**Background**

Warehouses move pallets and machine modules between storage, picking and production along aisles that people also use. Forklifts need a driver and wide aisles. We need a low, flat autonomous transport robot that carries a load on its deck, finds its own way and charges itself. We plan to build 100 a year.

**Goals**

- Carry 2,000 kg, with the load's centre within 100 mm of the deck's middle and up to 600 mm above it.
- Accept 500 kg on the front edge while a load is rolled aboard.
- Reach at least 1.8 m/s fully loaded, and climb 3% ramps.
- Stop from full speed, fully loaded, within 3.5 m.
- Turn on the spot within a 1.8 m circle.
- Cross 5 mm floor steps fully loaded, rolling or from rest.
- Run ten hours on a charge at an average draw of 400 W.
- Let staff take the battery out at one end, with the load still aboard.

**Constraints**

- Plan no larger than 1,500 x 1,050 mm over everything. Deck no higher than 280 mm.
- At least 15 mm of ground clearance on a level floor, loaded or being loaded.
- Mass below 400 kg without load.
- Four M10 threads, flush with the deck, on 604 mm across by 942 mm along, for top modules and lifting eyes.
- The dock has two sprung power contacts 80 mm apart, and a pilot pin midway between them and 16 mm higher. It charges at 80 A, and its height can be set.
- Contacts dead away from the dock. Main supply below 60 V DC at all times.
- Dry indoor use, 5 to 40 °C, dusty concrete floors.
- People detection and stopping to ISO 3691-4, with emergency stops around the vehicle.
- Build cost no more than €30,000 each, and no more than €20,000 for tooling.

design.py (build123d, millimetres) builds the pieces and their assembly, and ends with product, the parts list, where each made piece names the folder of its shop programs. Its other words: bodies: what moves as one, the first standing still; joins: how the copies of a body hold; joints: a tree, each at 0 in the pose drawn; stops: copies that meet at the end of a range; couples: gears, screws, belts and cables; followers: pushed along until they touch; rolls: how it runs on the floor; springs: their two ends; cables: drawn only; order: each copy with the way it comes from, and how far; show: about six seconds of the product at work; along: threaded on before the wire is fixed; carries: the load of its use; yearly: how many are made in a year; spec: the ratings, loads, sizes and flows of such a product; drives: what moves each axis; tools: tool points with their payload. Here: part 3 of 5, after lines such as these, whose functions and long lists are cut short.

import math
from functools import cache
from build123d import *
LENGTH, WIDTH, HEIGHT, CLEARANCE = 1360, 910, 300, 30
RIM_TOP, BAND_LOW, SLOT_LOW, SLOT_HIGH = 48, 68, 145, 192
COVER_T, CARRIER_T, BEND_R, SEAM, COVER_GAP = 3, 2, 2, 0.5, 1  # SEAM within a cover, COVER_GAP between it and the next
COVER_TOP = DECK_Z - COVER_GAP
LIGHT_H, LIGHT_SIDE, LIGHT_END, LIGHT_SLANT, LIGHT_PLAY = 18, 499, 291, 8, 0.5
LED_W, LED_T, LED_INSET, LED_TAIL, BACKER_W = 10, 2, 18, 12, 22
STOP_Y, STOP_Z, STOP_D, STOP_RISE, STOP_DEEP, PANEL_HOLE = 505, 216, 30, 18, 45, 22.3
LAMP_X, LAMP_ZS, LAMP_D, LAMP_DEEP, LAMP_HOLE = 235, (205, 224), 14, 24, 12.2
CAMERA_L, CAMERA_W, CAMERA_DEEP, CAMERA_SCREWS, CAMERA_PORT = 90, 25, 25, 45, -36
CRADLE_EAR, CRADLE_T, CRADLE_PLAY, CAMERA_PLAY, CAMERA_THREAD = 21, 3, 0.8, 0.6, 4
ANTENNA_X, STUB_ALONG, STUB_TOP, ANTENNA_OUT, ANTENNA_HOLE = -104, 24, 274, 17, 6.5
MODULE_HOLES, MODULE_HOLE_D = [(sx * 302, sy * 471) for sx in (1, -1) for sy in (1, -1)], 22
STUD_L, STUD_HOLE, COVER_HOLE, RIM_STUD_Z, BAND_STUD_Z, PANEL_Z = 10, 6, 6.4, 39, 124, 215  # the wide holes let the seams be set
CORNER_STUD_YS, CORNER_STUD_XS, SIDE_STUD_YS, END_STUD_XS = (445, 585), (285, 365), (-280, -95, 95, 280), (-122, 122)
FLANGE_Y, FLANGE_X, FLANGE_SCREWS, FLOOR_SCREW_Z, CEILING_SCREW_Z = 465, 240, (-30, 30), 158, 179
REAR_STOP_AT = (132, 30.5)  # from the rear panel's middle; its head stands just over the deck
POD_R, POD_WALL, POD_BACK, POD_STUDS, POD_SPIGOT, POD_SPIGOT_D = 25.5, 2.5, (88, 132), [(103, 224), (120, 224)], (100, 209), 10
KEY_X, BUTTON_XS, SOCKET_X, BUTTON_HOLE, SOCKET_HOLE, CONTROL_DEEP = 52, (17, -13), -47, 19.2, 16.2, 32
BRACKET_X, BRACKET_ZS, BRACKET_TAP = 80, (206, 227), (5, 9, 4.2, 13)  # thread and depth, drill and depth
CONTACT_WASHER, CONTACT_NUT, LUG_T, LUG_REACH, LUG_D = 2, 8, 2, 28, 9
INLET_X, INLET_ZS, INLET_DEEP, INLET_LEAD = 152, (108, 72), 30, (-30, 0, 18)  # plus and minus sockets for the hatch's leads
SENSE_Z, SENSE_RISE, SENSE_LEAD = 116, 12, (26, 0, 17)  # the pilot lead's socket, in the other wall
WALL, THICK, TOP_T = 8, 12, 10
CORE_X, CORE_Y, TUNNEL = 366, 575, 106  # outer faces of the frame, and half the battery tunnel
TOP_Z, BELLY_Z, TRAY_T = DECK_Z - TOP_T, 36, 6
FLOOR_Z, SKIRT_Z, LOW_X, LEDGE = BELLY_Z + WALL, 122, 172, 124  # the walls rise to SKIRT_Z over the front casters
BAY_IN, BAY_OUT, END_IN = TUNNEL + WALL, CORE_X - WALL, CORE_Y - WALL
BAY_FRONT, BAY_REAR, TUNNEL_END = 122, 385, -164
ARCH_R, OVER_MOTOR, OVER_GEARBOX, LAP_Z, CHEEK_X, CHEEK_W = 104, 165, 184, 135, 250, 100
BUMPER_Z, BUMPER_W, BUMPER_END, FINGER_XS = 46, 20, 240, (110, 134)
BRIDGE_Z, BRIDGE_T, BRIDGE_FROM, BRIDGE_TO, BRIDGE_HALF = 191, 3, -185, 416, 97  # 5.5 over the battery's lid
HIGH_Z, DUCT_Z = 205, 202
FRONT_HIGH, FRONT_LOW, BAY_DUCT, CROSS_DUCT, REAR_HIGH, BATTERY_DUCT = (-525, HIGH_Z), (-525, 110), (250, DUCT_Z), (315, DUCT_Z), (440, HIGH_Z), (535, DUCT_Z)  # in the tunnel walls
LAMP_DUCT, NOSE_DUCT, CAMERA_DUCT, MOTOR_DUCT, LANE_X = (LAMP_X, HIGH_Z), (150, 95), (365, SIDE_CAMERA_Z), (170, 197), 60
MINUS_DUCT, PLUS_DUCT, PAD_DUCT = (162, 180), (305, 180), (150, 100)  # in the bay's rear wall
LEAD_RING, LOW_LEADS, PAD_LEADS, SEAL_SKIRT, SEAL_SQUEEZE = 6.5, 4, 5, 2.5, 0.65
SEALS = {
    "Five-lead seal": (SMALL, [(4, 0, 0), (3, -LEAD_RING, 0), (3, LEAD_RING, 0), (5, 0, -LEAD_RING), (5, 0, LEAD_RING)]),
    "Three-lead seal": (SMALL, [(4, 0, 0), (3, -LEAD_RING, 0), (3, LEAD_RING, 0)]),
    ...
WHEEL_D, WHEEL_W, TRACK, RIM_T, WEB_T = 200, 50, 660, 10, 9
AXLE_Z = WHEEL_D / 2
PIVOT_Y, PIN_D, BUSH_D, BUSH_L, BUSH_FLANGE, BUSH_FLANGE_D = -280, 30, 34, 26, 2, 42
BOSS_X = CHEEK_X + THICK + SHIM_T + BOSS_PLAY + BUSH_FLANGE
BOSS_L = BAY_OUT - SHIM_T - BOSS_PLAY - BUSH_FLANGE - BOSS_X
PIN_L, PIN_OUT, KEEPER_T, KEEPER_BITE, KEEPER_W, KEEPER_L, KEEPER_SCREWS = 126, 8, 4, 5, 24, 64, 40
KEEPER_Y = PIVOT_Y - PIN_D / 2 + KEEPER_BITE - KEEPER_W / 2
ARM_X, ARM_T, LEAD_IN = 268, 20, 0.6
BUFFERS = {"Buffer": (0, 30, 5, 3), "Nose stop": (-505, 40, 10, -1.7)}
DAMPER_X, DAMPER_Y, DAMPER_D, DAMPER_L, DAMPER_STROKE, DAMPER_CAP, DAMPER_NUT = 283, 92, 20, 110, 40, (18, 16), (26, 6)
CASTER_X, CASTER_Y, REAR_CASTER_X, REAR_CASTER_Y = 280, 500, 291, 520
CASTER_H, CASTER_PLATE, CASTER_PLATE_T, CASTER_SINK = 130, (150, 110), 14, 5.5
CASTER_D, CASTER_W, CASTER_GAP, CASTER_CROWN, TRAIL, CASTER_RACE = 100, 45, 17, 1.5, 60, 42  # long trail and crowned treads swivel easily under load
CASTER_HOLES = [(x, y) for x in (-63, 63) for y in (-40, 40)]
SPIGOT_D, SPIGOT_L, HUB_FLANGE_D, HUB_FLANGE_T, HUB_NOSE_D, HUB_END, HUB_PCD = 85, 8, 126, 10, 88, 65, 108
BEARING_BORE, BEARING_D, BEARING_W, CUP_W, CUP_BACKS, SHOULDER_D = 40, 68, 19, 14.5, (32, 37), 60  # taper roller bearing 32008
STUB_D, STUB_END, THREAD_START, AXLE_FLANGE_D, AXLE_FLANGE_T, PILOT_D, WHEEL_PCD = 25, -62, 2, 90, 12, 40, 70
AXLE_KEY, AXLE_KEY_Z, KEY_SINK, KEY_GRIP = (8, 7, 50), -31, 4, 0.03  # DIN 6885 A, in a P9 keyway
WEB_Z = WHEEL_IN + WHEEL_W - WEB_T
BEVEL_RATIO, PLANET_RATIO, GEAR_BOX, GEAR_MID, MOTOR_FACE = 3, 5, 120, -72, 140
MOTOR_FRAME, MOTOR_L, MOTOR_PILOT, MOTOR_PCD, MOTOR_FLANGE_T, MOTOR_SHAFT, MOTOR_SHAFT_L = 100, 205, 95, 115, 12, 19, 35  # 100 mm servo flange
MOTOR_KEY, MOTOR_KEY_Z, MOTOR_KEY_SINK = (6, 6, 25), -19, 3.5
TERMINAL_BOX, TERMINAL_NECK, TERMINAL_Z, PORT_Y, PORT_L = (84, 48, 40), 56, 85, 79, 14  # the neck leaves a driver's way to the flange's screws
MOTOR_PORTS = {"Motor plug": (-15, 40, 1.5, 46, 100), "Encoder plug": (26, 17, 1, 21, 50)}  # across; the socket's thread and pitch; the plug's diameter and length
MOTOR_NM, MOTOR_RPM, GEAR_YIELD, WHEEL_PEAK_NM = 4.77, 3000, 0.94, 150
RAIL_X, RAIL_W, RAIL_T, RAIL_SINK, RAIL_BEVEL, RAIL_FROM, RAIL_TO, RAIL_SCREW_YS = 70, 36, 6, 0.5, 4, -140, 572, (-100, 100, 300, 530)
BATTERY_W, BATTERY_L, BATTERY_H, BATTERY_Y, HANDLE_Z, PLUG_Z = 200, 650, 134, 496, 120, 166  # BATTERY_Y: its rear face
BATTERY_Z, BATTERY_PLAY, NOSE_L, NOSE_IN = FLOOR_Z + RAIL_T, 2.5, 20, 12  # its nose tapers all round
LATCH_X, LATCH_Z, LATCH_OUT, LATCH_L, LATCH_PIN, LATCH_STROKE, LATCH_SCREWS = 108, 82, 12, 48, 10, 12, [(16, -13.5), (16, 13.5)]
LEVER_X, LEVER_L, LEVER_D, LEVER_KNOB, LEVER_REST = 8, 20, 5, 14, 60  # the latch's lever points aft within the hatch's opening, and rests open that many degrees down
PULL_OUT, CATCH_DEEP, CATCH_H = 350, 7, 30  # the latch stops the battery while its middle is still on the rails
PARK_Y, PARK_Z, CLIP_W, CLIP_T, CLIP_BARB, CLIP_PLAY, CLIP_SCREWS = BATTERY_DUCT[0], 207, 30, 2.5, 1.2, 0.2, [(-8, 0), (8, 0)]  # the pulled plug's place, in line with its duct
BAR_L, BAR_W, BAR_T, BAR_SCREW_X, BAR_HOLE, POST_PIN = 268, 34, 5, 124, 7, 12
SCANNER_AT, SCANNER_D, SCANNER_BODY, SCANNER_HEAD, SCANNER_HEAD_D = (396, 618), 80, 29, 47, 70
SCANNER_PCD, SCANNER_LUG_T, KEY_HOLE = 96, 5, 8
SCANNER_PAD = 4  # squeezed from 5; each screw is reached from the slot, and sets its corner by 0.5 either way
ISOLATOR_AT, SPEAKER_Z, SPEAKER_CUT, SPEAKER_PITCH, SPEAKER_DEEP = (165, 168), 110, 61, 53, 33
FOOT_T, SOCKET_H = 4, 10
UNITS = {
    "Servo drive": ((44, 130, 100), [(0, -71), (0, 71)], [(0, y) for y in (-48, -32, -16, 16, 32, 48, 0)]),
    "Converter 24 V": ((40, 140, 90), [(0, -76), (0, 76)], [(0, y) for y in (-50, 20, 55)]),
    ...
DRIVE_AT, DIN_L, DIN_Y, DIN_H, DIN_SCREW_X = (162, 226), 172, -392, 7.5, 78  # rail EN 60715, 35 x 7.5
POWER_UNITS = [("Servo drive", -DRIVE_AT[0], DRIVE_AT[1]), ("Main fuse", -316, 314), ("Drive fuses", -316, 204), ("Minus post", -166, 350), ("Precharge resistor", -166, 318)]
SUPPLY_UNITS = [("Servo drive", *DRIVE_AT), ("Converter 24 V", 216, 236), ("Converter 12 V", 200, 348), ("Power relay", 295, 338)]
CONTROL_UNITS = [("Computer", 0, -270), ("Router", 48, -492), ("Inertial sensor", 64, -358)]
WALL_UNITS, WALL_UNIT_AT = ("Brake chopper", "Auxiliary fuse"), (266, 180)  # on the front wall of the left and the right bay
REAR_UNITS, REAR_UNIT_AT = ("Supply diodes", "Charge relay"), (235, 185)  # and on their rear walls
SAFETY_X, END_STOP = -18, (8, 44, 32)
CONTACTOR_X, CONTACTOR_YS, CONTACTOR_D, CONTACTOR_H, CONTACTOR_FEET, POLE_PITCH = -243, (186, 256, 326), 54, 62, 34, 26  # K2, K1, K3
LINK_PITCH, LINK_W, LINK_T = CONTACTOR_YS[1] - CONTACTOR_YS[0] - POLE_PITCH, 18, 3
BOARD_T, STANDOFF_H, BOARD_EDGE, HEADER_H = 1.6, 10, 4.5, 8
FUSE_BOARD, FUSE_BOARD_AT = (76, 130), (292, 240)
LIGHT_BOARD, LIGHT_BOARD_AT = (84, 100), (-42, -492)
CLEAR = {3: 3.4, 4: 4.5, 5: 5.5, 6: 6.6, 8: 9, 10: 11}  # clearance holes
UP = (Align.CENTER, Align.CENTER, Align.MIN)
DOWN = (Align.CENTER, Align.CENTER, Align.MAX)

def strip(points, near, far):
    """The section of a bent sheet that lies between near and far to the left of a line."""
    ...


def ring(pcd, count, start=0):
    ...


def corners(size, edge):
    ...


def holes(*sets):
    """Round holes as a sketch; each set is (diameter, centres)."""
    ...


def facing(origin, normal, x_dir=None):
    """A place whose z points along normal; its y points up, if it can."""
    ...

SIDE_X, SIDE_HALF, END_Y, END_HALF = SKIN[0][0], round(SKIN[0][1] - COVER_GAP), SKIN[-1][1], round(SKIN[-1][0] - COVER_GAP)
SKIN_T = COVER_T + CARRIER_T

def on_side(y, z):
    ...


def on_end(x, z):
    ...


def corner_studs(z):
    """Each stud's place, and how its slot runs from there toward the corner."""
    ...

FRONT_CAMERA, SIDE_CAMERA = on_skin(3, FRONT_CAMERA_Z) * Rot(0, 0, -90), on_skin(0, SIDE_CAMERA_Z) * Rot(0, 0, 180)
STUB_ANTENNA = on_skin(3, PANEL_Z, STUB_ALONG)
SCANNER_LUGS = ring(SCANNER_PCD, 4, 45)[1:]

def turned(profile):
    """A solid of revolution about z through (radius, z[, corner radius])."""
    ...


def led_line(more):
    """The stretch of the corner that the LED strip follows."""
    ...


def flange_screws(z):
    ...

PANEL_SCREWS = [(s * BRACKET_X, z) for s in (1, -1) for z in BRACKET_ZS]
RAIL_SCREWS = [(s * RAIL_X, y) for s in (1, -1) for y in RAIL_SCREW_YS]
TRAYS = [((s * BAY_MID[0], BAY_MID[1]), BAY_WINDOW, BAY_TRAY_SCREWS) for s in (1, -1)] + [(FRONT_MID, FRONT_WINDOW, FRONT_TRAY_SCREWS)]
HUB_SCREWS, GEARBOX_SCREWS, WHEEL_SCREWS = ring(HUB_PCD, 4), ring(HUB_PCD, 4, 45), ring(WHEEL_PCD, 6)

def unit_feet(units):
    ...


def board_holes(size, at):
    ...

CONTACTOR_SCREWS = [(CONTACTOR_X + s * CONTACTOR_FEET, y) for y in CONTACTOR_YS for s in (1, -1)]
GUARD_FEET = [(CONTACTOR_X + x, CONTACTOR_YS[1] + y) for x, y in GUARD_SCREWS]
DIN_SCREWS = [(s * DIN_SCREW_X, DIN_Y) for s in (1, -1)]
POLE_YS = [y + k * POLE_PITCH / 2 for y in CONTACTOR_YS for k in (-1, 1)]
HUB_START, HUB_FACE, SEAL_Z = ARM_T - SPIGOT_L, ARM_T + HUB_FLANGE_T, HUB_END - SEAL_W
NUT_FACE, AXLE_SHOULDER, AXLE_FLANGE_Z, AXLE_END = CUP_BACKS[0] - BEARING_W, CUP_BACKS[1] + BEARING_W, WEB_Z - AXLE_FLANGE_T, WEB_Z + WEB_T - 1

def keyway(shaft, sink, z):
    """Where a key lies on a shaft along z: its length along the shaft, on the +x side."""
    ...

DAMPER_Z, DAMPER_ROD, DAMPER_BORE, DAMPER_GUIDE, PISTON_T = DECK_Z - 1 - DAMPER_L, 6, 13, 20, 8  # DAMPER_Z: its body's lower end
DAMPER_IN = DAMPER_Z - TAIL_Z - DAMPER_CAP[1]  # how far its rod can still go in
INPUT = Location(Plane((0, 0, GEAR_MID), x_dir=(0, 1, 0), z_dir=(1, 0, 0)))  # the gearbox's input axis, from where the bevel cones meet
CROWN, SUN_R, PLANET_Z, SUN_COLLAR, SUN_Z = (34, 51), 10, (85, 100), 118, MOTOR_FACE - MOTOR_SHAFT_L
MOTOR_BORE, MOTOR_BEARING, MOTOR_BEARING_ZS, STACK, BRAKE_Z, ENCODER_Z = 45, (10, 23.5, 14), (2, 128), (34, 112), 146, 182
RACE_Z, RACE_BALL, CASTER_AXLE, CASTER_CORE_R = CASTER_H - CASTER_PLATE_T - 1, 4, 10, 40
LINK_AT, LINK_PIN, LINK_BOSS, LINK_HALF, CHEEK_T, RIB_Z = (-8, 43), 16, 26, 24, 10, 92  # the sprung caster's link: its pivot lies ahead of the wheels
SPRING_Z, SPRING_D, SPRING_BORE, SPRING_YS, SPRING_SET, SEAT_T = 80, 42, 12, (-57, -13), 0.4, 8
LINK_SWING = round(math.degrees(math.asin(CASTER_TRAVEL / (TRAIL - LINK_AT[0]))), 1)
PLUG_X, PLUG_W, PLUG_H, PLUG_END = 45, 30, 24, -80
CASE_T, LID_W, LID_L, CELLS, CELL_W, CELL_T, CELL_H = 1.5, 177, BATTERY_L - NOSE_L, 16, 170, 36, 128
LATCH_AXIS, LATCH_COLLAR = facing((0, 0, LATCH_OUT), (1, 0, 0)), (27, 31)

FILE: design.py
@cache
def make_latch_body():
    """z = 0 is the wall, and x runs along the bolt, away from the battery. The lever runs in an L-shaped gate; its spring is left out"""
    r, (near, far), gate, drawn = LATCH_PIN / 2 + 0.05, LATCH_COLLAR, LEVER_D + 0.1, LEVER_X + LATCH_STROKE
    with BuildPart() as body:
        with BuildSketch():
            RectangleRounded(LATCH_L, 38, 4, align=(Align.MIN, Align.CENTER))
            add(holes((CLEAR[4], LATCH_SCREWS)), mode=Mode.SUBTRACT)
        extrude(amount=FOOT_T)
        Box(LATCH_L, 18, LATCH_OUT + 9, align=(Align.MIN, Align.CENTER, Align.MIN))
        with Locations(LATCH_AXIS):
            add(turned([(0, 0), (r, 0), (r, near), (7, near), (7, far + LATCH_STROKE), (r, far + LATCH_STROKE), (r, LATCH_L), (0, LATCH_L)]), mode=Mode.SUBTRACT)
        with BuildSketch(Plane.XY.offset(LATCH_OUT)):
            with Locations((LEVER_X + LATCH_STROKE / 2, 0)):
                Rectangle(LATCH_STROKE + gate, gate)
        extrude(amount=LEVER_L, mode=Mode.SUBTRACT)
        with BuildSketch(Plane.YZ.offset(drawn)):
            with Locations(Pos(0, LATCH_OUT) * Rot(0, 0, -LEVER_REST)):
                Rectangle(gate, LEVER_L, align=(Align.CENTER, Align.MIN))
            with Locations((0, LATCH_OUT)):
                Polygon((0, 0), ring(2 * LEVER_L, 1, 90 - LEVER_REST)[0], (0, LEVER_L), align=None)
        extrude(amount=gate / 2, both=True, mode=Mode.SUBTRACT)
    return body.part


@cache
def make_latch_bolt():
    """It rides up the battery's ramp and along its side, and drops into the pocket there. With its lever pushed outward and turned down it stays back, and the battery comes right out."""
    r, (near, far), tip = LATCH_PIN / 2, LATCH_COLLAR, BATTERY_W / 2 - CATCH_DEEP - LATCH_X
    with BuildPart() as bolt:
        with Locations(LATCH_AXIS):
            add(turned([(0, tip), (r, tip, 1.5), (r, near), (6.7, near), (6.7, far), (r, far), (r, LATCH_L), (0, LATCH_L)]))
        with Locations((LEVER_X, 0, LATCH_OUT)):
            Cylinder(LEVER_D / 2, LEVER_L, align=UP)
        with Locations((LEVER_X, 0, LATCH_OUT + LEVER_L)):
            Sphere(LEVER_KNOB / 2)
    return bolt.part


@cache
def make_pilot_plug():
    """It screws into its socket, and its lead leaves sideways."""
    reach, _, high = SENSE_LEAD
    with BuildPart() as plug:
        add(turned([(0, SENSE_RISE - 7), (6, SENSE_RISE - 7), (6, SENSE_RISE), (7.5, SENSE_RISE), (7.5, high + 7, 3), (0, high + 7)]))
        with Locations(facing((0, 0, high), (-1, 0, 0))):
            Cylinder(4, reach, align=DOWN)
    return plug.part


@cache
def make_pilot_socket():
    """z = 0 is the wall's outer face."""
    with BuildPart() as socket:
        add(turned([(0, -INLET_DEEP), (5, -INLET_DEEP), (5, -16), (8, -16), (8, 0), (10, 0), (10, 3), (7.5, 3), (7.5, SENSE_RISE), (6, SENSE_RISE), (6, 3), (0, 3)]))
    return socket.part


@cache
def make_charging_socket():
    """z = 0 is the wall's outer face."""
    with BuildPart() as socket:
        add(turned([(0, -INLET_DEEP), (6, -INLET_DEEP), (6, -16), (11, -16), (11, 0), (14, 0), (14, 3), (8, 3), (8, 16), (7, 17), (0, 17)]))
    return socket.part


BOOT_L, BOOT_T, BOOT_STRETCH = 44, 2, 0.06  # its length counts from the wall's outer face


@cache
def make_boot(thread, lead):
    """It is stretched over the end of a socket's thread, and its neck grips the lead; z = 0 is the wall's outer face."""
    r, neck, start, knee = thread / 2 * (1 - BOOT_STRETCH), lead / 2, -WALL - 3, -INLET_DEEP - 2
    with BuildPart() as boot:
        add(turned([(r, start), (r + BOOT_T, start), (r + BOOT_T, knee - 1), (neck + BOOT_T, 4 - BOOT_L), (neck + BOOT_T, -BOOT_L), (neck, -BOOT_L), (neck, 5 - BOOT_L), (r, knee)]))
    return boot.part


@cache
def make_charging_plug():
    """Its cup latches on the socket, and its lead leaves sideways."""
    reach, _, high = INLET_LEAD
    with BuildPart() as plug:
        add(turned([(8.6, 3), (11, 3), (11, high + 8, 3), (0, high + 8), (0, 17), (7.98, 17), (7.98, 4)]))
        with Locations(facing((reach, 0, high), (1, 0, 0))):
            Cylinder(7, -reach - 8.2, align=UP)
    return plug.part


@cache
def make_cable_lug():
    with BuildPart() as lug:
        with BuildSketch():
            SlotCenterPoint((-6, 0), (0, 0), 16)
            Circle(10.5 / 2, mode=Mode.SUBTRACT)
        extrude(amount=LUG_T)
        with Locations(facing((-LUG_REACH, 0, LUG_D / 2), (1, 0, 0))):
            Cylinder(LUG_D / 2, 15, align=UP)
    return lug.part


def rail_clip():
    """The two hooks that snap over a DIN rail, in section."""
    with BuildSketch(mode=Mode.PRIVATE) as hooks:
        for s in (1, -1):
            Polygon((s * 17.6, 0), (s * 17.6, -1.05), (s * 17, -1.05), (s * 18, -4), (s * 19.5, -4), (s * 19.5, 0), align=None)
    return hooks.sketch


@cache
def make_rail_end_stop():
    with BuildPart() as stop:
        Box(*END_STOP, align=UP)
        extrude(Plane.YZ * rail_clip(), amount=END_STOP[0] / 2, both=True)
    return stop.part


@cache
def make_unit(name):
    """A cased unit on its feet, with its plugged sockets on top."""
    (wide, long, high), feet, sockets = UNITS[name]
    with BuildPart() as unit:
        with BuildSketch():
            RectangleRounded(wide, long, 2)
        extrude(amount=high)
        for x, y in feet:
            with BuildSketch():
                with Locations((x, y)):
                    RectangleRounded(*((14, 18) if abs(x) > wide / 2 else (22, 14)), 3)
                    Circle(CLEAR[4] / 2, mode=Mode.SUBTRACT)
            extrude(amount=FOOT_T)
        with Locations(*[(x, y, high) for x, y in sockets]):
            Box(10, 12, SOCKET_H, align=UP)
        if name.startswith(("Servo", "Converter 24", "Computer")):  # cooling fins
            with Locations((0, 0, 10)):
                with GridLocations(wide, 10, 2, int(long / 10) - 1):
                    Box(12, 5, high, align=UP, mode=Mode.SUBTRACT)
        if not feet:
            extrude(Plane.YZ * rail_clip(), amount=wide / 2 - 4, both=True)
    return unit.part


@cache
def make_din_rail():
    with BuildPart() as rail:
        with BuildSketch(Plane.YZ):
            add(strip([(-17.5, DIN_H - 1), (-13.5, DIN_H - 1), (-13.5, 0), (13.5, 0), (13.5, DIN_H - 1), (17.5, DIN_H - 1)], 0, 1))
        extrude(amount=DIN_L / 2, both=True)
        extrude(holes((CLEAR[4], ring(2 * DIN_SCREW_X, 2))), amount=1, mode=Mode.SUBTRACT)
    return rail.part

POLE_H, COIL_PORT = 14, (18, 0, CONTACTOR_H + 4)


@cache
def make_contactor():
    with BuildPart() as contactor:
        with BuildSketch():
            SlotCenterToCenter(2 * CONTACTOR_FEET, 16)
            add(holes((CLEAR[4], ring(2 * CONTACTOR_FEET, 2))), mode=Mode.SUBTRACT)
        extrude(amount=FOOT_T)
        Cylinder(CONTACTOR_D / 2, CONTACTOR_H - 2, align=UP)
        with Locations(*ring(POLE_PITCH, 2, 90)):
            Cylinder(8, CONTACTOR_H, align=UP)
            Cylinder(3, CONTACTOR_H + POLE_H, align=UP)
        with Locations(COIL_PORT):
            Box(8, 10, 8, align=DOWN)
    return contactor.part


ISOLATOR_DEEP, ISOLATOR_POLES, ISOLATOR_NECK, KNOB_SQUARE = 56, 12, WALL + 7, 11
AUXILIARY_BLOCK, AUXILIARY_AT, AUXILIARY_PITCH = (10, 24, 26), (28, 0, -22), 13  # the contact in K3's coil circuit, on the isolator's side


@cache
def make_isolator():
    """z = 0 is the wall's inner face; its neck passes the wall."""
    with BuildPart() as isolator:
        with BuildSketch():
            RectangleRounded(46, 44, 6)
        extrude(amount=14 - ISOLATOR_DEEP)
        Cylinder(11, ISOLATOR_NECK, align=UP)
        with Locations(AUXILIARY_AT):
            Box(*AUXILIARY_BLOCK)
        with Locations(*ring(2 * ISOLATOR_POLES, 2)):
            Cylinder(6, ISOLATOR_DEEP, align=DOWN)
        Box(6, 6, ISOLATOR_NECK + KNOB_SQUARE, align=UP)
        with Locations((0, 0, ISOLATOR_NECK + KNOB_SQUARE)):
            Cylinder(1.5, 9, align=DOWN, mode=Mode.SUBTRACT)
    return isolator.part


@cache
def make_isolator_knob():
    with BuildPart() as knob:
        Cylinder(17, 5, align=UP)
        Box(32, 11, 17, align=UP)
        Box(6, 6, KNOB_SQUARE, align=UP, mode=Mode.SUBTRACT)
        with Locations((0, 0, 17)):
            CounterBoreHole(CLEAR[3] / 2, 3.2, 4)
    return knob.part


@cache
def make_speaker():
    with BuildPart() as speaker:
        with BuildSketch():
            RectangleRounded(66, 66, 6)
            add(holes((3.6, corners((SPEAKER_PITCH, SPEAKER_PITCH), 0))), mode=Mode.SUBTRACT)
        extrude(amount=2)
        add(turned([(0, 0), (SPEAKER_CUT / 2 - 0.5, 0), (18, -19), (22.5, -19), (22.5, -SPEAKER_DEEP), (0, -SPEAKER_DEEP)]))
        add(turned([(0, 2), (28, 2), (8, -12), (0, -9)]), mode=Mode.SUBTRACT)
    return speaker.part


SCANNER_PORTS = [(x, -SCANNER_D / 2 - 12, -SCANNER_BODY / 2) for x in (9.5, -9.5)]  # supply and safety outputs; Ethernet


@cache
def make_scanner_body():
    """It hangs from z = 0 and looks out along the diagonal between +x and +y."""
    with BuildPart() as body:
        with BuildSketch():
            Circle(SCANNER_D / 2)
            Rectangle(SCANNER_D - 12, SCANNER_D / 2 - 2, rotation=135, align=(Align.CENTER, Align.MIN))
        extrude(amount=-SCANNER_BODY)
        with Locations(*[facing(port, (0, 1, 0)) for port in SCANNER_PORTS]):
            Cylinder(8, 20, align=UP)
        with BuildSketch():
            for lug in SCANNER_LUGS:
                SlotCenterPoint(Vector(lug) / 2, lug, 16)
            add(holes((CLEAR[5], SCANNER_LUGS)), mode=Mode.SUBTRACT)
        extrude(amount=-SCANNER_LUG_T)
    return body.part


@cache
def make_scanner_optics():
    top, low, r = -SCANNER_BODY, -SCANNER_BODY - SCANNER_HEAD, SCANNER_HEAD_D / 2
    with BuildPart() as optics:
        add(turned([(0, top), (r - 7, top), (r - 7, top - 6), (r - 1, low + 8), (r, low + 8), (r, low, 3), (0, low)]))
    return optics.part


CAMERA_LENSES = ((-28, 4), (-6, 5), (27, 4))  # place and radius
USB_PORT = (CAMERA_PORT, 0, -CAMERA_DEEP - 4)
USB_SHELL, USB_PLUG = (8.3, 2.5, 6), (12, 6.5, 22)  # USB type C


@cache
def make_camera_body():
    with BuildPart() as body:
        with BuildSketch():
            SlotOverall(CAMERA_L, CAMERA_W)
        extrude(amount=-CAMERA_DEEP)
        with BuildSketch():
            SlotOverall(CAMERA_L - 6, CAMERA_W - 6)
        extrude(amount=-1.5, mode=Mode.SUBTRACT)
        for x, r in CAMERA_LENSES:
            with Locations((x, 0, -0.6)):
                Cylinder(r - 1, 1, align=DOWN)
        with Locations(USB_PORT):
            Box(12, 7, -USB_PORT[2] - CAMERA_DEEP, align=UP)
            Box(*USB_SHELL, align=UP, mode=Mode.SUBTRACT)
        extrude(Pos(0, 0, -CAMERA_DEEP) * holes((3, ring(CAMERA_SCREWS, 2))), amount=CAMERA_THREAD, mode=Mode.SUBTRACT)
    return body.part


@cache
def make_camera_plug():
    wide, thick, long = USB_SHELL
    with BuildPart() as plug:
        with BuildSketch():
            RectangleRounded(*USB_PLUG[:2], 2)
        extrude(amount=-USB_PLUG[2])
        Box(wide, thick + 0.04, long - 0.5, align=UP)  # its sprung shell grips
    return plug.part


@cache
def make_camera_glass():
    with BuildPart() as glass:
        with BuildSketch(Plane.XY.offset(-1.5)):
            SlotOverall(CAMERA_L - 6, CAMERA_W - 6)
            add(holes(*[(2 * r, [(x, 0)]) for x, r in CAMERA_LENSES]), mode=Mode.SUBTRACT)
        extrude(amount=1.2)
    return glass.part


@cache
def make_led_strip():
    with BuildPart() as leds:
        with BuildSketch():
            add(strip(led_line(0), COVER_T, COVER_T + LED_T))
        extrude(amount=LED_W / 2, both=True)
    return leds.part


@cache
def make_stop_head():
    """A low mushroom head on its collar and threaded barrel."""
    r = STOP_D / 2
    with BuildPart() as head:
        add(turned([(0, -18), (11, -18), (11, 0), (r - 1, 0), (r - 1, 6), (r - 3, 6), (r - 3, 8), (r, 8), (r, STOP_RISE - 2, 3), (r / 2, STOP_RISE), (0, STOP_RISE)]))
    return head.part


@cache
def make_stop_contacts():
    with BuildPart() as contacts:
        with Locations((0, 0, -12)):
            Box(36, 28, STOP_DEEP - 12, align=DOWN)
            Cylinder(11, 6, align=DOWN, mode=Mode.SUBTRACT)
    return contacts.part


@cache
def make_lamp():
    with BuildPart() as lamp:
        add(turned([(0, -LAMP_DEEP), (6, -LAMP_DEEP), (6, 0), (LAMP_D / 2, 0), (LAMP_D / 2, 3, 2), (0, 3)]))
    return lamp.part


@cache
def make_panel_control(thread, head, rise):
    """A push button, key switch or socket for a round panel hole."""
    with BuildPart() as control:
        add(turned([(0, -CONTROL_DEEP), (thread / 2 - 1, -CONTROL_DEEP), (thread / 2 - 1, -16), (thread / 2, -16), (thread / 2, 0), (head / 2, 0), (head / 2, rise - 1), (head / 2 - 1, rise), (head / 2 - 3, rise), (head / 2 - 3, rise - 1), (0, rise - 1)]))
    return control.part


ANTENNA_DEEP = 14


@cache
def make_antenna(top, d):
    """A knuckle whip on its SMA bulkhead socket, turned up along +y."""
    high = top - PANEL_Z
    with BuildPart() as antenna:
        add(turned([(0, -ANTENNA_DEEP), (3.175, -ANTENNA_DEEP), (3.175, 0), (5, 0), (5, ANTENNA_OUT + 6, 2), (0, ANTENNA_OUT + 6)]))
        with Locations(facing((0, 0, ANTENNA_OUT), (0, 1, 0))):
            add(turned([(0, -7), (d / 2 + 1, -7, 2), (d / 2 + 1, high - 38), (d / 2, high - 34), (d / 2 - 1, high - 16), (d / 2 + 1, high - 5), (d / 2 + 1, high, 1.5), (0, high)]))
    return antenna.part


@cache
def make_bushing(hole, bore):
    """Its three barbed ribs are sold 0.6 oversize, and are drawn as they sit in the hole."""
    ribs = [spot for z in (-7.5, -5, -2.5) for spot in ((hole / 2 - 0.6, z - 0.5), (hole / 2, z + 0.6), (hole / 2, z + 1.6), (hole / 2 - 0.6, z + 1.6))]
    with BuildPart() as bushing:
        add(turned([(bore / 2, -WALL, 1), *ribs, (hole / 2 - 0.6, 0), (hole / 2 + 2, 0), (hole / 2 + 2, 2), (bore / 2, 2, 1.5)]))
    return bushing.part


@cache
def make_lead_seal(name):
    """A slit rubber cap that closes round its leads. Its skirt is squeezed in the hole, and is drawn free."""
    hole, leads = SEALS[name]
    r, inner = hole / 2 + SEAL_SQUEEZE, hole / 2 - SEAL_SKIRT
    with BuildPart() as seal:
        add(turned([(0, -2), (inner, -2), (inner, -WALL), (r - 1, -WALL), (r, 1.5 - WALL), (r, 0), (hole / 2 + 3, 0), (hole / 2 + 3, 2), (0, 2)]))
        extrude(holes(*[(d, [(x, y)]) for d, x, y in leads]), amount=WALL, both=True, mode=Mode.SUBTRACT)
    return seal.part


# ================================================================ bought: fasteners
HEADS = {"ISO4762": {3: (5.5, 3), 4: (7, 4), 5: (8.5, 5), 8: (13, 8), 10: (16, 10)}, "ISO7380": {3: (5.7, 1.65), 4: (7.6, 2.2), 5: (9.5, 2.75), 6: (10.5, 3.3)}}
SOCKETS = {3: 2, 4: 2.5, 5: 3, 6: 4, 8: 6, 10: 8}


@cache
def make_screw(standard, d, long):
    r = d / 2
    if standard == "ISO10642":
        top, head = 0, [(r, -0.62 * d), (1.12 * d, 0)]
    else:
        across, top = HEADS[standard][d]
        head = [(r, 0), (across / 2, 0), (across / 2, 0.9 * top), (across / 2 - 0.1 * top, top)] if standard == "ISO4762" else [(r, 0), (across / 2, 0), (across / 2, 0.15 * top), (0.38 * across, 0.7 * top), (0.22 * across, top)]
    with BuildPart() as screw:
        add(turned([(0, -long), (0.8 * r, -long), (r, 0.2 * r - long), *head, (0, top)]))
        with BuildSketch(Plane.XY.offset(top)):
            RegularPolygon(SOCKETS[d] / 2, 6, major_radius=False)
        extrude(amount=-0.4 * d, mode=Mode.SUBTRACT)
    return screw.part


@cache
def make_nut(d, flats, high, flange=0):
    with BuildPart() as nut:
        with BuildSketch():
            RegularPolygon(flats / 2, 6, major_radius=False)
        extrude(amount=high)
        if flange:
            Cylinder(flange / 2, 0.2 * high, align=UP)
        Cylinder(d / 2, high, align=UP, mode=Mode.SUBTRACT)
    return nut.part


@cache
def make_weld_stud():
    with BuildPart() as stud:
        Cylinder(2.75, 1, align=UP)
        Cylinder(2, STUD_L, align=UP)
    return stud.part


@cache
def make_standoff():
    with BuildPart() as standoff:
        with BuildSketch():
            RegularPolygon(2.75, 6, major_radius=False)
        extrude(amount=STANDOFF_H)
        Cylinder(1.5, 6, align=DOWN)
        with Locations((0, 0, STANDOFF_H)):
            Cylinder(1.5, 7, align=DOWN, mode=Mode.SUBTRACT)
    return standoff.part


@cache
def make_scanner_pad():
    with BuildPart() as pad:
        Cylinder(8, SCANNER_PAD, align=UP)
        Cylinder(CLEAR[5] / 2, SCANNER_PAD, align=UP, mode=Mode.SUBTRACT)
    return pad.part


# ================================================================ where every copy goes, in the order of assembly
PLACES, BODIES, JOINS, JOINTS, STOPS, COUPLES, FOLLOWERS, SPRINGS, DRIVES, WHEELS = {}, {"frame": []}, [], [], [], [], [], [], [], []
SIDES = {"left": 1, "right": -1}
ABOVE, BELOW, HERE = (0, 0, 1), (0, 0, -1), Location()


def copies(piece, places, body="frame"):
    row = PLACES.setdefault(piece, [])
    names = [f"{piece}-{len(row) + k + 1}" for k in range(len(places))]
    row += places
    BODIES.setdefault(body, []).extend(names)
    return names


def numbers(vector):
    return [round(v, 3) + 0 for v in vector]


def fit(steps, piece, places, way=None, travel=30, body="frame", to=(), how="weld", via=()):
    """Puts copies of a piece, each along its own z unless a way is given, and joins them to others; via lists further moves outward."""
    names, ways = copies(piece, places, body), {}
    for name, at in zip(names, places):
        ways.setdefault(tuple(numbers(way or Plane(at).z_dir)), []).append(name)
        JOINS.extend([name, other, how] for other in to)
    for towards, some in ways.items():
        steps.append({"put": some, "path": [numbers(Vector(towards) * travel), *map(list, via)]} if via else {"put": some, "from": list(towards), "travel": travel})
    return names


def fit_unit(steps, parts, way, travel):
    """Puts the parts (piece, place, body) of one bought unit together."""
    names = [copies(piece, [at], body)[0] for piece, at, body in parts]
    steps.append({"put": names, "from": numbers(way), "travel": travel})
    return names


def fit_group(steps, name, inner, way, travel, via=()):
    move = {"path": [numbers(Vector(way) * travel), *map(list, via)]} if via else {"from": numbers(way), "travel": travel}
    steps += [{"group": name, "steps": inner}, {"put": ["@" + name], **move}]


def hinge(name, on, at, axis, **more):
    JOINTS.append({"name": name, "type": "hinge", "on": on, "moves": name, "at": numbers(at), "axis": list(axis), **more})


def lengthwise(side, inner, thick, y=0):
    """A plate along the robot, whose inner face is that far from the middle."""
    return Location(Plane((inner if side > 0 else -inner - thick, y, 0), x_dir=(0, 1, 0), z_dir=(1, 0, 0)))


def crosswise(side, front, thick):
    """A plate across the robot, whose front face lies at y = front."""
    return Location(Plane((0, front + thick if side > 0 else front, 0), x_dir=(side, 0, 0), z_dir=(0, -side, 0)))


def in_corner(at, sx, sy):
    """A place of the rear left corner, carried to another."""
    plane, flip = Plane(at), lambda v: (sx * v.X, sy * v.Y, v.Z)
    return Location(Plane(flip(plane.origin), x_dir=flip(plane.x_dir), z_dir=flip(plane.z_dir)))


def spread(at, spots, z=0):
    return [at * Pos(x, y, z) for x, y in spots]


def behind(at, deep):
    """Facing inward, that far behind a place on the covers."""
    return at * Pos(0, 0, -deep) * Rot(180, 0, 0)


def weld_frame(steps):
    """Built upside down on the top frame, with MIG fillets and plug welds at the tabs. The pivots are then drilled and reamed in line, through a jig."""
    top = fit(steps, "Top frame", [Pos(0, 0, TOP_Z)], ABOVE)
    fit(steps, "Lifting boss", [Pos(x, y, TOP_Z) for x, y in MODULE_HOLES], BELOW, to=top)
    pivot = fit(steps, "Pivot bulkhead", [crosswise(1, PIVOT_Y - THICK / 2, THICK)], BELOW, to=top)
    fit(steps, "Panel bracket", [lengthwise(s, BRACKET_X - THICK / 2, THICK) for s in (1, -1)], BELOW, 60, to=top)
    tunnels, standing, flanks = [], [], []
    for word, s in SIDES.items():
        cheek = fit(steps, "Pivot cheek", [lengthwise(s, CHEEK_X, THICK, PIVOT_Y)], BELOW, 80, to=top + pivot)
        tunnel = fit(steps, "Tunnel wall", [lengthwise(s, TUNNEL, WALL)], BELOW, 200, to=top + pivot)
        side = fit(steps, "Side plate", [lengthwise(s, BAY_OUT, WALL)], BELOW, 200, to=top + pivot)
        bay_front = fit(steps, "Bay front wall", [crosswise(s, BAY_FRONT, WALL)], BELOW, 200, to=top + tunnel + side + cheek)
        bay_rear = fit(steps, "Bay rear wall", [crosswise(s, BAY_REAR, WALL)], BELOW, 200, to=top + tunnel + side)
        rear = fit(steps, f"Rear wall {word}", [crosswise(s, END_IN, WALL)], BELOW, 200, to=top + tunnel + side)
        shelf = Pos(s * REAR_CASTER_X, REAR_CASTER_Y, CASTER_H + THICK * (s < 0)) * Rot(0, 90 - 90 * s, 0)
        fit(steps, "Caster shelf", [shelf], (s, 0, 0), WALL, to=tunnel + side + bay_rear + rear, via=[(0, 0, -120)])
        tunnels += tunnel + side
        flanks.append((s, side, rear))
        standing += tunnel + side + bay_front + bay_rear + rear
    front = fit(steps, "Front wall", [crosswise(1, -CORE_Y, WALL)], BELOW, 200, to=top + tunnels)
    bridge = fit(steps, "Cable bridge", [Pos(0, 0, BRIDGE_Z)], BELOW, 200, to=top)
    stop = fit(steps, "Battery stop", [crosswise(1, TUNNEL_END - WALL, WALL)], BELOW, 170, to=bridge)
    fit(steps, "Bottom plate", [Pos(0, 0, BELLY_Z)], BELOW, to=standing + front + stop)
    for sx, side, rear in flanks:
        for sy, end in ((1, rear), (-1, front)):
            fit(steps, "Bumper rail", [Location(Plane((0, 0, BUMPER_Z + WALL * (sx != sy)), x_dir=(sx, 0, 0), z_dir=(0, 0, sx * sy)))], BELOW, to=side + end)


def fit_out_frame(steps):
    up, down = [(0, 0, 110)], [(0, 0, -240)]  # through a window of the top frame, or the open belly
    for k, (word, s) in enumerate(SIDES.items(), 1):
        along = lambda x, way, *spots: [facing((s * x, y, z), (s * way, 0, 0)) for y, z in spots]
        across = lambda y, way, *spots: [facing((s * x, y, z), (0, way, 0)) for x, z in spots]
        tunnel, side, bulkhead, bay = f"Tunnel wall-{k}", f"Side plate-{k}", PIVOT_Y - THICK / 2, f"Bay rear wall-{k}"
        small, large = "Small cable bushing", "Large cable bushing"
        ducts = [("Five-lead seal" if word == "left" else "Three-lead seal", tunnel, along(BAY_IN, 1, FRONT_HIGH), down),
                 ("Two-lead seal", tunnel, along(BAY_IN, 1, FRONT_LOW), down),
                 (small, tunnel, along(BAY_IN, 1, REAR_HIGH), up),
                 (large, tunnel, along(BAY_IN, 1, BAY_DUCT, CROSS_DUCT), up),
                 (small, side, along(BAY_OUT, -1, (STOP_Y, HIGH_Z)), [(-40 * s, 15, 0), *up]),
                 (small, side, along(BAY_OUT, -1, (-STOP_Y, HIGH_Z)), down),
                 (small, side, along(BAY_OUT, -1, CAMERA_DUCT), [(0, -30, 0), *down]),
                 (small, "Front wall-1", across(-END_IN, 1, LAMP_DUCT, NOSE_DUCT), down),
                 (large, "Pivot bulkhead-1", across(bulkhead, -1, (LANE_X, DUCT_Z)), up),
                 ("Pilot lead seal" if word == "left" else "Charge lead seal", bay, across(BAY_REAR, -1, PAD_DUCT), [(20 * s, 0, 0), *down]),
                 (small, f"Bay front wall-{k}", across(BAY_FRONT + WALL, 1, MOTOR_DUCT), up)]
        if word == "right":  # the power side
            ducts += [(small, "Rear wall right-1", across(END_IN, -1, LAMP_DUCT), up),
                      (large, tunnel, along(BAY_IN, 1, BATTERY_DUCT), [(0, -25, 0), *up]),
                      (small, bay, across(BAY_REAR, -1, MINUS_DUCT, PLUS_DUCT), up)]
        for piece, wall, places, via in ducts:
            fit(steps, piece, places, travel=45, to=[wall], how="press", via=via)
    clip = Pos(0, PARK_Y, PARK_Z)
    fit(steps, "Plug clip", [clip], BELOW, 50, via=[(0, 100, 0)])
    fit(steps, "Countersunk screw M5x16", [at * Rot(180, 0, 0) for at in spread(clip, CLIP_SCREWS, PLUG_H / 2 + CLIP_PLAY)], travel=220)
    fit(steps, "Battery rail", [Pos(s * RAIL_X, 0, FLOOR_Z) for s in (1, -1)], (0, 1, 0), 760)
    fit(steps, "Countersunk screw M5x12", [Pos(x, y, BATTERY_Z - RAIL_SINK) for x, y in RAIL_SCREWS], travel=15)


def hub_place(s):
    return Location(Plane((s * ARM_X, 0, AXLE_Z), x_dir=(0, -1, 0), z_dir=(s, 0, 0)))


def motor_place(s):
    return Location(Plane((s * (ARM_X + GEAR_MID), -MOTOR_FACE, AXLE_Z), x_dir=(1, 0, 0), z_dir=(0, -1, 0)))


def motor_plug(s, name):
    return motor_place(s) * Pos(MOTOR_PORTS[name][0], PORT_Y, TERMINAL_Z - PORT_L) * Rot(180, 0, 0)


def fit_caster(steps, name, on, x, y, sprung=False):
    at, swivel, kind = Pos(x, y, 0), f"{name} swivel", "Sprung caster" if sprung else "Caster"
    link = f"{name} link" if sprung else swivel
    parts = [(f"{kind} plate", at, on), (f"{kind} balls", at, on), (f"{kind} fork", at, swivel)]
    hinge(swivel, on, (x, y, RACE_Z), ABOVE)
    if sprung:
        ends = [(x, y + end, SPRING_Z) for end in SPRING_YS]
        parts += [("Sprung caster link", at, link), ("Caster spring", facing(ends[0], (0, 1, 0)), swivel)]
        hinge(link, swivel, (x, y + LINK_AT[0], LINK_AT[1]), (1, 0, 0), range=[0, LINK_SWING])
    for k, s in enumerate((1, -1), 1):
        wheel, axle = f"{name} wheel {k}", facing((x + s * CASTER_GAP / 2, y + TRAIL, CASTER_D / 2), (s, 0, 0))
        parts += [(f"{kind} wheel", axle, wheel), (f"{kind} tyre", axle, wheel)]
        hinge(wheel, link, axle.position, (1, 0, 0))
    names = fit_unit(steps, parts, BELOW, 140)
    WHEELS.extend([f"{name} wheel {k}", tyre] for k, tyre in enumerate(names[-3::2], 1))
    if sprung:
        fork, crank, spring = names[2:5]
        STOPS.extend({"joint": link, "at": end, "between": [crank, fork]} for end in (0, LINK_SWING))
        SPRINGS.append({"copy": spring, "from": [swivel, numbers(ends[0])], "to": [link, numbers(ends[1])]})
    fit(steps, "Cap screw M10x20" if sprung else "Cap screw M10x25", [behind(spot, CASTER_PLATE_T - CASTER_SINK * sprung) for spot in spread(at, CASTER_HOLES, CASTER_H)], travel=140 if sprung else 30, body=on)


def fit_damper(steps, name, s, arm):
    at = Pos(s * DAMPER_X, DAMPER_Y, DAMPER_Z)
    unit = fit_unit(steps, [("Damper body", at, "frame"), ("Damper rod", at, name)], ABOVE, 160)
    fit(steps, "Damper nut", [facing((s * DAMPER_X, DAMPER_Y, TOP_Z), BELOW, (0, 1, 0))], travel=200)
    ends = [DAMPER_IN - DAMPER_STROKE, DAMPER_IN]
    JOINTS.append({"name": name, "type": "slide", "on": "frame", "moves": name, "at": numbers(at.position), "axis": list(ABOVE), "range": ends})
    STOPS.extend({"joint": name, "at": end, "between": unit} for end in ends)
    FOLLOWERS.append({"joint": name, "between": [unit[1], arm], "toward": -1})


def fit_bogie(steps, word, s):
    bogie, wheel, pinion, rotor = (f"{word} {part}" for part in ("bogie", "wheel", "pinion", "rotor"))
    hub, motor, out, inward, forward = hub_place(s), motor_place(s), (s, 0, 0), (-s, 0, 0), (0, -1, 0)
    on_pivot = lambda x, way: facing((s * x, PIVOT_Y, AXLE_Z), (s * way, 0, 0))
    hinge(bogie, "frame", on_pivot(BOSS_X + BOSS_L / 2, 1).position, (1, 0, 0), range=sorted(stop[-1] for stop in BUFFERS.values()), holds_by="load")  # a free rocker, set by the floor under its two wheels
    hinge(wheel, bogie, (s * TRACK / 2, 0, AXLE_Z), (1, 0, 0))
    hinge(pinion, bogie, (hub * INPUT * Pos(0, 0, PLANET_Z[0])).position, forward)
    hinge(rotor, bogie, (motor * Pos(0, 0, STACK[0])).position, forward)

    build = []
    arm = fit(build, "Bogie arm", [lengthwise(s, ARM_X, ARM_T)], ABOVE, body=bogie)
    boss = fit(build, "Pivot boss", [on_pivot(BOSS_X, 1)], body=bogie, to=arm)
    fit(build, "Caster pad", [Pos(s * CASTER_X, -CASTER_Y, CASTER_H) * Rot(0, 0, 90 - 90 * s)], BELOW, body=bogie, to=arm)
    fit(build, "Pivot bush", [on_pivot(BOSS_X, -1), on_pivot(BOSS_X + BOSS_L, 1)], body=bogie, to=boss, how="press")

    part = []
    housing = fit(part, "Hub housing", [hub], body=bogie)
    outer, inner = hub * Pos(0, 0, CUP_BACKS[1]), hub * Pos(0, 0, CUP_BACKS[0]) * Rot(180, 0, 0)
    bearings = [fit_unit(part, [("Bearing cup", outer, bogie), ("Bearing cone", outer, wheel)], out, 35)]
    fit(part, "Shaft seal", [hub * Pos(0, 0, HUB_END) * Rot(180, 0, 0)], out, body=bogie, to=housing, how="press")
    axle = fit(part, "Axle", [hub], travel=135, body=wheel)
    bearings.append(fit_unit(part, [("Bearing cup", inner, bogie), ("Bearing cone", inner, wheel)], inward, 100))
    for cup, cone in bearings:
        JOINS.extend([[cup, *housing, "press"], [cone, *axle, "press"]])
    fit(part, "Axle nut", [hub * Pos(0, 0, NUT_FACE) * Rot(180, 0, 0)], travel=80, body=wheel)
    fit(part, "Axle key", [hub * keyway(STUB_D, KEY_SINK, AXLE_KEY_Z)], body=wheel, to=axle, how="press")
    fit_group(build, f"{word} hub", part, out, 90)
    fit(build, "Cap screw M8x25", spread(hub, HUB_SCREWS, HUB_FACE), body=bogie)

    part, gears = [], Location(Plane(hub.position + Vector(s * GEAR_MID, 0, 0), x_dir=(1, 0, 0), z_dir=forward))
    _, output, carrier_, sun = fit_unit(part, [("Gearbox housing", hub, bogie), ("Gearbox output", hub, wheel), ("Gearbox carrier", gears, pinion), ("Gearbox sun", gears, rotor)], ABOVE, 30)
    servo = []
    parts = [(piece, motor, bogie) for piece in ("Motor stator", "Motor housing", "Brake coil", "Encoder reader")] + [("Motor bearing", motor * Pos(0, 0, z), bogie) for z in MOTOR_BEARING_ZS]
    stator, *_, shaft = fit_unit(servo, parts + [(piece, motor, rotor) for piece in ("Brake disc", "Encoder disc", "Motor rotor")], ABOVE, 30)
    fit(servo, "Motor key", [motor * keyway(MOTOR_SHAFT, MOTOR_KEY_SINK, MOTOR_KEY_Z)], body=rotor, to=[shaft], how="press")
    fit_group(part, f"{word} motor", servo, forward, 45)
    fit(part, "Cap screw M8x25", spread(motor, ring(MOTOR_PCD, 4, 45), MOTOR_FLANGE_T), travel=MOTOR_L + 30, body=bogie)
    fit_group(build, f"{word} gearmotor", part, inward, 80)
    fit(build, "Cap screw M8x40", spread(hub, GEARBOX_SCREWS, HUB_FACE), travel=50, body=bogie)

    fit_caster(build, f"{word} front caster", bogie, s * CASTER_X, -CASTER_Y)

    for piece, (y, _, _, end) in BUFFERS.items():
        STOPS.append({"joint": bogie, "at": end, "between": arm + fit(steps, piece, [facing((s * (ARM_X + ARM_T / 2), y, TOP_Z), BELOW)])})
    fit_damper(steps, f"{word} damper", s, *arm)
    fit_group(steps, f"{word} bogie", build, BELOW, 200)
    fit(steps, "Shim ring", [on_pivot(CHEEK_X + THICK, 1), on_pivot(BAY_OUT, -1)], BELOW, 90)
    fit(steps, "Pivot pin", [facing((s * (CORE_X + PIN_OUT), PIVOT_Y, AXLE_Z), out, forward)], travel=PIN_L + 10)
    keeper = facing((s * CORE_X, KEEPER_Y, AXLE_Z), out)
    fit(steps, "Pin keeper", [keeper], forward)
    fit(steps, "Button screw M6x12", spread(keeper, ring(KEEPER_SCREWS, 2, 90), KEEPER_T))
    for plug in MOTOR_PORTS:
        fit(steps, plug, [motor_plug(s, plug)], travel=PORT_L, body=bogie, via=[(0, 0, 110)])

    part = []
    core = fit(part, "Wheel core", [hub], body=wheel)
    tyre = fit(part, "Tyre", [hub], travel=70, body=wheel, to=core, how="overmould")
    fit_group(steps, f"{word} drive wheel", part, out, 100)
    fit(steps, "Cap screw M8x20", spread(hub, WHEEL_SCREWS, WEB_Z + WEB_T), body=wheel)
    WHEELS.append([wheel, *tyre])
    fit_caster(steps, f"{word} rear caster", "frame", s * REAR_CASTER_X, REAR_CASTER_Y, sprung=True)

    # Each crown wheel lies outboard of its pinion, so the two motors turn opposite ways in straight travel.
    COUPLES.append({"follows": pinion, "drive": wheel, "ratio": -s * BEVEL_RATIO, "between": [carrier_, output], "unit": True})
    COUPLES.append({"follows": rotor, "drive": pinion, "ratio": PLANET_RATIO, "between": [sun, carrier_], "unit": True})
    ratio = BEVEL_RATIO * PLANET_RATIO
    DRIVES.append({"joint": wheel, "by": [stator, shaft], "rated": round(MOTOR_NM * ratio * GEAR_YIELD), "peak": WHEEL_PEAK_NM, "speed": MOTOR_RPM * 6 / ratio, "brake": True})


def fit_trays(steps):
    for names, (x, z), y, way in ((WALL_UNITS, WALL_UNIT_AT, BAY_FRONT + WALL, 1), (REAR_UNITS, REAR_UNIT_AT, BAY_REAR, -1)):
        for name, s in zip(names, SIDES.values()):
            at = facing((s * x, y, z), (0, way, 0))
            fit(steps, name, [at], via=[(-10 * s, 0, 0), (0, 0, -240)])
            fit(steps, "Cap screw M4x10", spread(at, UNITS[name][1], FOOT_T))
    level = Pos(0, 0, BELLY_Z)
    for piece, units, (at, _, screws) in zip(("Supply tray", "Power tray", "Control tray"), (SUPPLY_UNITS, POWER_UNITS, CONTROL_UNITS), TRAYS):
        build, plate = [], Pos(*at, CLEARANCE)
        fit(build, piece, [plate])
        for name, x, y in units:
            fit(build, name, [level * Pos(x, y)])
        feet = unit_feet(units)
        if piece == "Power tray":
            feet += CONTACTOR_SCREWS + GUARD_FEET
            fit(build, "Contactor", [level * Pos(CONTACTOR_X, y) for y in CONTACTOR_YS])
            poles = [level * Pos(CONTACTOR_X, y, CONTACTOR_H) for y in POLE_YS]
            fit(build, "Contactor link", [at * Pos(0, LINK_PITCH / 2) for at in poles[1:-1:2]])
            fit(build, "Flange nut M6", [poles[0], *[at * Pos(0, 0, LINK_T) for at in poles[1:-1]], poles[-1]])
            fit(build, "Contactor guard", [level * Pos(CONTACTOR_X, CONTACTOR_YS[1])], travel=90)
        else:
            board, size, middle = ("Distribution board", FUSE_BOARD, FUSE_BOARD_AT) if piece == "Supply tray" else ("Light board", LIGHT_BOARD, LIGHT_BOARD_AT)
            fit(build, "Standoff", spread(level, board_holes(size, middle)))
            fit(build, board, [level * Pos(*middle, STANDOFF_H)])
            fit(build, "Button screw M3x6", spread(level, board_holes(size, middle), STANDOFF_H + BOARD_T))
        fit(build, "Cap screw M4x10", spread(level, feet, FOOT_T))
        if piece == "Control tray":
            rail = fit(build, "DIN rail", [level * Pos(0, DIN_Y)])
            fit(build, "Button screw M4x6", spread(level, DIN_SCREWS, 1))
            fit(build, "Safety controller", [level * Pos(SAFETY_X, DIN_Y, DIN_H)], to=rail, how="snap")
            fit(build, "Rail end stop", spread(level * Pos(SAFETY_X, DIN_Y), ring(UNITS["Safety controller"][0][0] + END_STOP[0], 2), DIN_H), to=rail, how="snap")
        fit_group(steps, piece.lower(), build, BELOW, 130)
        fit(steps, "Countersunk screw M5x12", [at * Rot(180, 0, 0) for at in spread(plate, screws)])


def scanner_place(s):
    return Pos(s * SCANNER_AT[0], -s * SCANNER_AT[1], TOP_Z - SCANNER_PAD) * Rot(0, 0, -90 * s)


SPEAKER = facing((0, -CORE_Y, SPEAKER_Z), (0, -1, 0))
ISOLATOR = facing((-ISOLATOR_AT[0], END_IN, ISOLATOR_AT[1]), (0, 1, 0))

BATTERY = Pos(0, BATTERY_Y, BATTERY_Z)
INLETS = [facing((-INLET_X, CORE_Y, z), (0, 1, 0)) for z in INLET_ZS]
PILOT_INLET, LATCH = facing((INLET_X, CORE_Y, SENSE_Z), (0, 1, 0)), facing((LATCH_X, CORE_Y, LATCH_Z), (0, 1, 0), (1, 0, 0))


def fit_sensors_and_battery(steps):
    fit(steps, "Speaker", [SPEAKER], travel=40)
    fit(steps, "Cap screw M3x8", spread(SPEAKER, corners((SPEAKER_PITCH, SPEAKER_PITCH), 0), 2))
    fit(steps, "Isolator", [ISOLATOR], (0, -1, 0), 60, via=[(0, 0, 110)])
    fit(steps, "Panel nut M22", [ISOLATOR * Pos(0, 0, WALL)])
    fit(steps, "Isolator knob", [ISOLATOR * Pos(0, 0, ISOLATOR_NECK)])
    fit(steps, "Cap screw M3x8", [ISOLATOR * Pos(0, 0, ISOLATOR_NECK + KNOB_SQUARE + 2)])
    fit(steps, "Charging socket", INLETS, travel=40)
    fit(steps, "Pilot socket", [PILOT_INLET], travel=40)
    for at, nut in zip((*INLETS, PILOT_INLET), ("M22", "M22", "M16")):
        fit(steps, f"Panel nut {nut}", [behind(at, WALL)], travel=40, via=[(0, 0, -130)])
    for at, boot, socket in zip((*INLETS, PILOT_INLET), ("Charging boot", "Charging boot", "Pilot boot"), ("Charging socket-1", "Charging socket-2", "Pilot socket-1")):
        fit(steps, boot, [at], (0, -1, 0), 40, to=[socket], how="press", via=[(0, 0, -130)])
    for s in (1, -1):
        build, at = [], scanner_place(s)
        scanner, _ = fit_unit(build, [("Scanner body", at, "frame"), ("Scanner optics", at, "frame")], ABOVE, 30)
        fit(build, "Scanner pad", spread(at, SCANNER_LUGS), to=[scanner], how="glue")
        fit_group(steps, f"scanner {2 - (s > 0)}", build, BELOW, 10, via=[(s * 80, -s * 80, 0)])
        fit(steps, "Cap screw M5x16", [behind(lug, SCANNER_LUG_T) for lug in spread(at, SCANNER_LUGS)], travel=100, via=[(s * 120, -s * 120, 0)])
    inside = (("Battery case", 0, 0), ("Battery lid", -LID_L / 2, BATTERY_H), ("Battery manager", -22, CASE_T), ("Battery cells", -50 - CELLS * CELL_T / 2, CASE_T))
    case, *bonded = fit_unit(steps, [(piece, BATTERY * Pos(0, y, z), "frame") for piece, y, z in inside], (0, 1, 0), 760)
    JOINS.extend([part, case, "glue"] for part in bonded)  # the pack's maker beds the cells and screws down the board and lid
    fit(steps, "Battery plug", [Pos(PLUG_X, BATTERY_Y + PLUG_W / 2, PLUG_Z)], (-1, 0, 0), 22, to=[case], how="press")  # held by its sprung contacts and pulled by hand
    latch = fit_unit(steps, [("Latch body", LATCH, "frame"), ("Latch bolt", LATCH, "battery latch")], (0, 1, 0), 30)
    fit(steps, "Cap screw M4x10", spread(LATCH, LATCH_SCREWS, FOOT_T))
    JOINTS.append({"name": "battery latch", "type": "turn-slide", "on": "frame", "moves": "battery latch", "at": numbers((LATCH * LATCH_AXIS).position), "axis": [1, 0, 0],
                   "range": {"slide": [0, LATCH_STROKE], "turn": [-LEVER_REST, 0]}, "after": {"battery latch.slide": LATCH_STROKE}, "holds_by": latch})
    STOPS.extend({"joint": "battery latch.slide", "at": end, "between": latch} for end in (0, LATCH_STROKE))
    bar = facing((0, CORE_Y, HANDLE_Z), (0, 1, 0))
    fit(steps, "Retaining bar", [bar])
    fit(steps, "Button screw M6x12", spread(bar, ring(2 * BAR_SCREW_X, 2), BAR_T))


def fit_studded(steps, name, piece, at, studs, way, outer_studs=()):
    """A grey cover with its weld studs goes onto its black carrier, and is held by nuts from behind."""
    build = []
    cover = fit(build, piece, [at], ABOVE)
    fit(build, "Weld stud", [*[behind(stud, COVER_T) for stud in studs], *outer_studs], travel=12, to=cover)  # capacitor discharge
    fit_group(steps, f"{name} {piece.lower()}", build, way, 40)
    fit(steps, "Flange nut M4", [behind(stud, SKIN_T) for stud in studs], travel=10)


def fit_panel_part(steps, piece, nut, at, deep):
    fit(steps, piece, [at], travel=40)
    fit(steps, nut, [behind(at, deep)], travel=30 if deep > COVER_T else 22)


def fit_stop(steps, at, travel=10):
    fit_panel_part(steps, "Stop button", "Panel nut M22", at, COVER_T)
    fit(steps, "Stop contacts", [at], -Plane(at).z_dir, travel)


def fit_corner(steps, sx, sy):
    name = f"{'rear' if sy > 0 else 'front'} {'left' if sx > 0 else 'right'}"
    hand, turn, out = "A" if sx == sy else "B", Rot(0, 0, 90 - 90 * sy), Vector(sx, sy, 0).normalized()
    here = lambda at: in_corner(at, sx, sy)
    camera = here(SIDE_CAMERA if sy > 0 else FRONT_CAMERA)

    build, ears = [], spread(camera, ring(2 * CRADLE_EAR, 2, 90))
    skirt = fit(build, f"Corner skirt {hand}", [turn])
    fit(build, "Weld stud", [behind(at, SKIN_T) for at in ears], travel=12, to=skirt)
    fit(build, f"Corner floor {hand}", [turn], to=skirt)  # TIG, stitched
    fit_studded(build, "the", f"Lower cover {name}", turn, [here(at) for z in (RIM_STUD_Z, BAND_STUD_Z) for at, _ in corner_studs(z)], out)
    light = turn * Pos(0, 0, BAND_LOW + LIGHT_H / 2) * Rot(0, 180 * (hand == "B"), 0)
    backer = fit(build, "LED backer", [light], -out, 15, to=skirt, how="glue")  # acrylic tape
    fit(build, "LED strip", [light], out, to=backer, how="glue")
    fit(build, f"Diffuser {hand}", [turn], out, to=skirt, how="glue")  # clear acrylic tape
    part = []
    fit(part, "Camera cradle", [camera])
    body, _ = fit_unit(part, [("Camera body", camera, "frame"), ("Camera glass", camera, "frame")], Plane(camera).z_dir, 30)
    fit(part, "Button screw M3x6", [behind(at, CAMERA_DEEP + CRADLE_T) for at in spread(camera, ring(CAMERA_SCREWS, 2))])
    fit_group(build, f"{name} camera", part, -Plane(camera).z_dir, 20)
    fit(build, "Flange nut M4", [behind(at, SKIN_T + CRADLE_T) for at in ears], travel=10)
    fit(build, "Camera plug", [camera * Pos(USB_PORT)], -Plane(camera).z_dir, 10, to=[body], how="press")  # held by its sprung shell and pulled by hand
    fit_group(steps, f"{name} lower corner", build, out, 200)
    fit(steps, "Button screw M5x10", [here(at) for at in flange_screws(FLOOR_SCREW_Z)], travel=12)

    build = []
    fit(build, "Corner ceiling" if hand == "A" else "Scanner ceiling", [turn])
    fit_studded(build, "the", f"Upper cover {name}", turn, [here(at) for at, _ in corner_studs(PANEL_Z)], out)
    fit_stop(build, here(on_side(STOP_Y, STOP_Z)))
    if sy < 0:
        for z in LAMP_ZS:
            fit_panel_part(build, "Lamp", "Panel nut M12", here(on_end(LAMP_X, z)), COVER_T)
    elif sx < 0:
        fit_panel_part(build, "Radio antenna", "Antenna nut", here(STUB_ANTENNA) * Rot(0, 0, 180), COVER_T)
    fit_group(steps, f"{name} upper corner", build, out, 200)
    fit(steps, "Button screw M5x10", [here(at) for at in flange_screws(CEILING_SCREW_Z)], travel=12)


FRONT, REAR = (facing((0, s * END_Y, 0), (0, s, 0)) for s in (-1, 1))
REAR_STOP, POD_FIXINGS = Pos(REAR_STOP_AT[0], END_Y + REAR_STOP_AT[1], COVER_TOP), [REAR * Pos(-x, z) for x, z in POD_STUDS]
PANEL_PARTS = [("Key switch", "Panel nut M22", KEY_X), *[("Push button", "Panel nut M19", x) for x in BUTTON_XS], ("Network socket", "Panel nut M16", SOCKET_X), ("Wi-Fi antenna", "Antenna nut", ANTENNA_X)]


def studded_carrier(name, at, piece, strips, studs):
    """The steps that put grey strips, each named with its studs' height, on their carrier."""
    build = []
    fit(build, piece, [at])
    for cover, z in strips:
        fit_studded(build, name, cover, at, [at * Pos(x, z) for x in studs], Plane(at).z_dir, POD_FIXINGS * (cover == "Service panel"))
    return build


def fit_module(steps, name, at, build, screws, deep):
    fit_group(steps, f"{name} cover", build, Plane(at).z_dir, 100)
    fit(steps, "Button screw M5x10", spread(at, screws, CARRIER_T - deep), travel=12)


def fit_service_panel(steps):
    build, out = studded_carrier("rear", REAR, "Panel carrier", [("Service panel", PANEL_Z)], END_STUD_XS), Plane(REAR).z_dir
    fit(build, "Stop pod", [Pos(0, END_Y, 0)], out)
    fit(build, "Flange nut M4", [stud * Pos(0, 0, POD_WALL) for stud in POD_FIXINGS], travel=9, via=[(0, 0, -50)])
    fit_stop(build, REAR_STOP, 40)
    for part, nut, x in PANEL_PARTS:
        fit_panel_part(build, part, nut, REAR * Pos(-x, PANEL_Z), SKIN_T)
    fit_group(steps, "rear controls", build, out, 100)
    fit(steps, "Button screw M5x12", spread(REAR, PANEL_SCREWS))
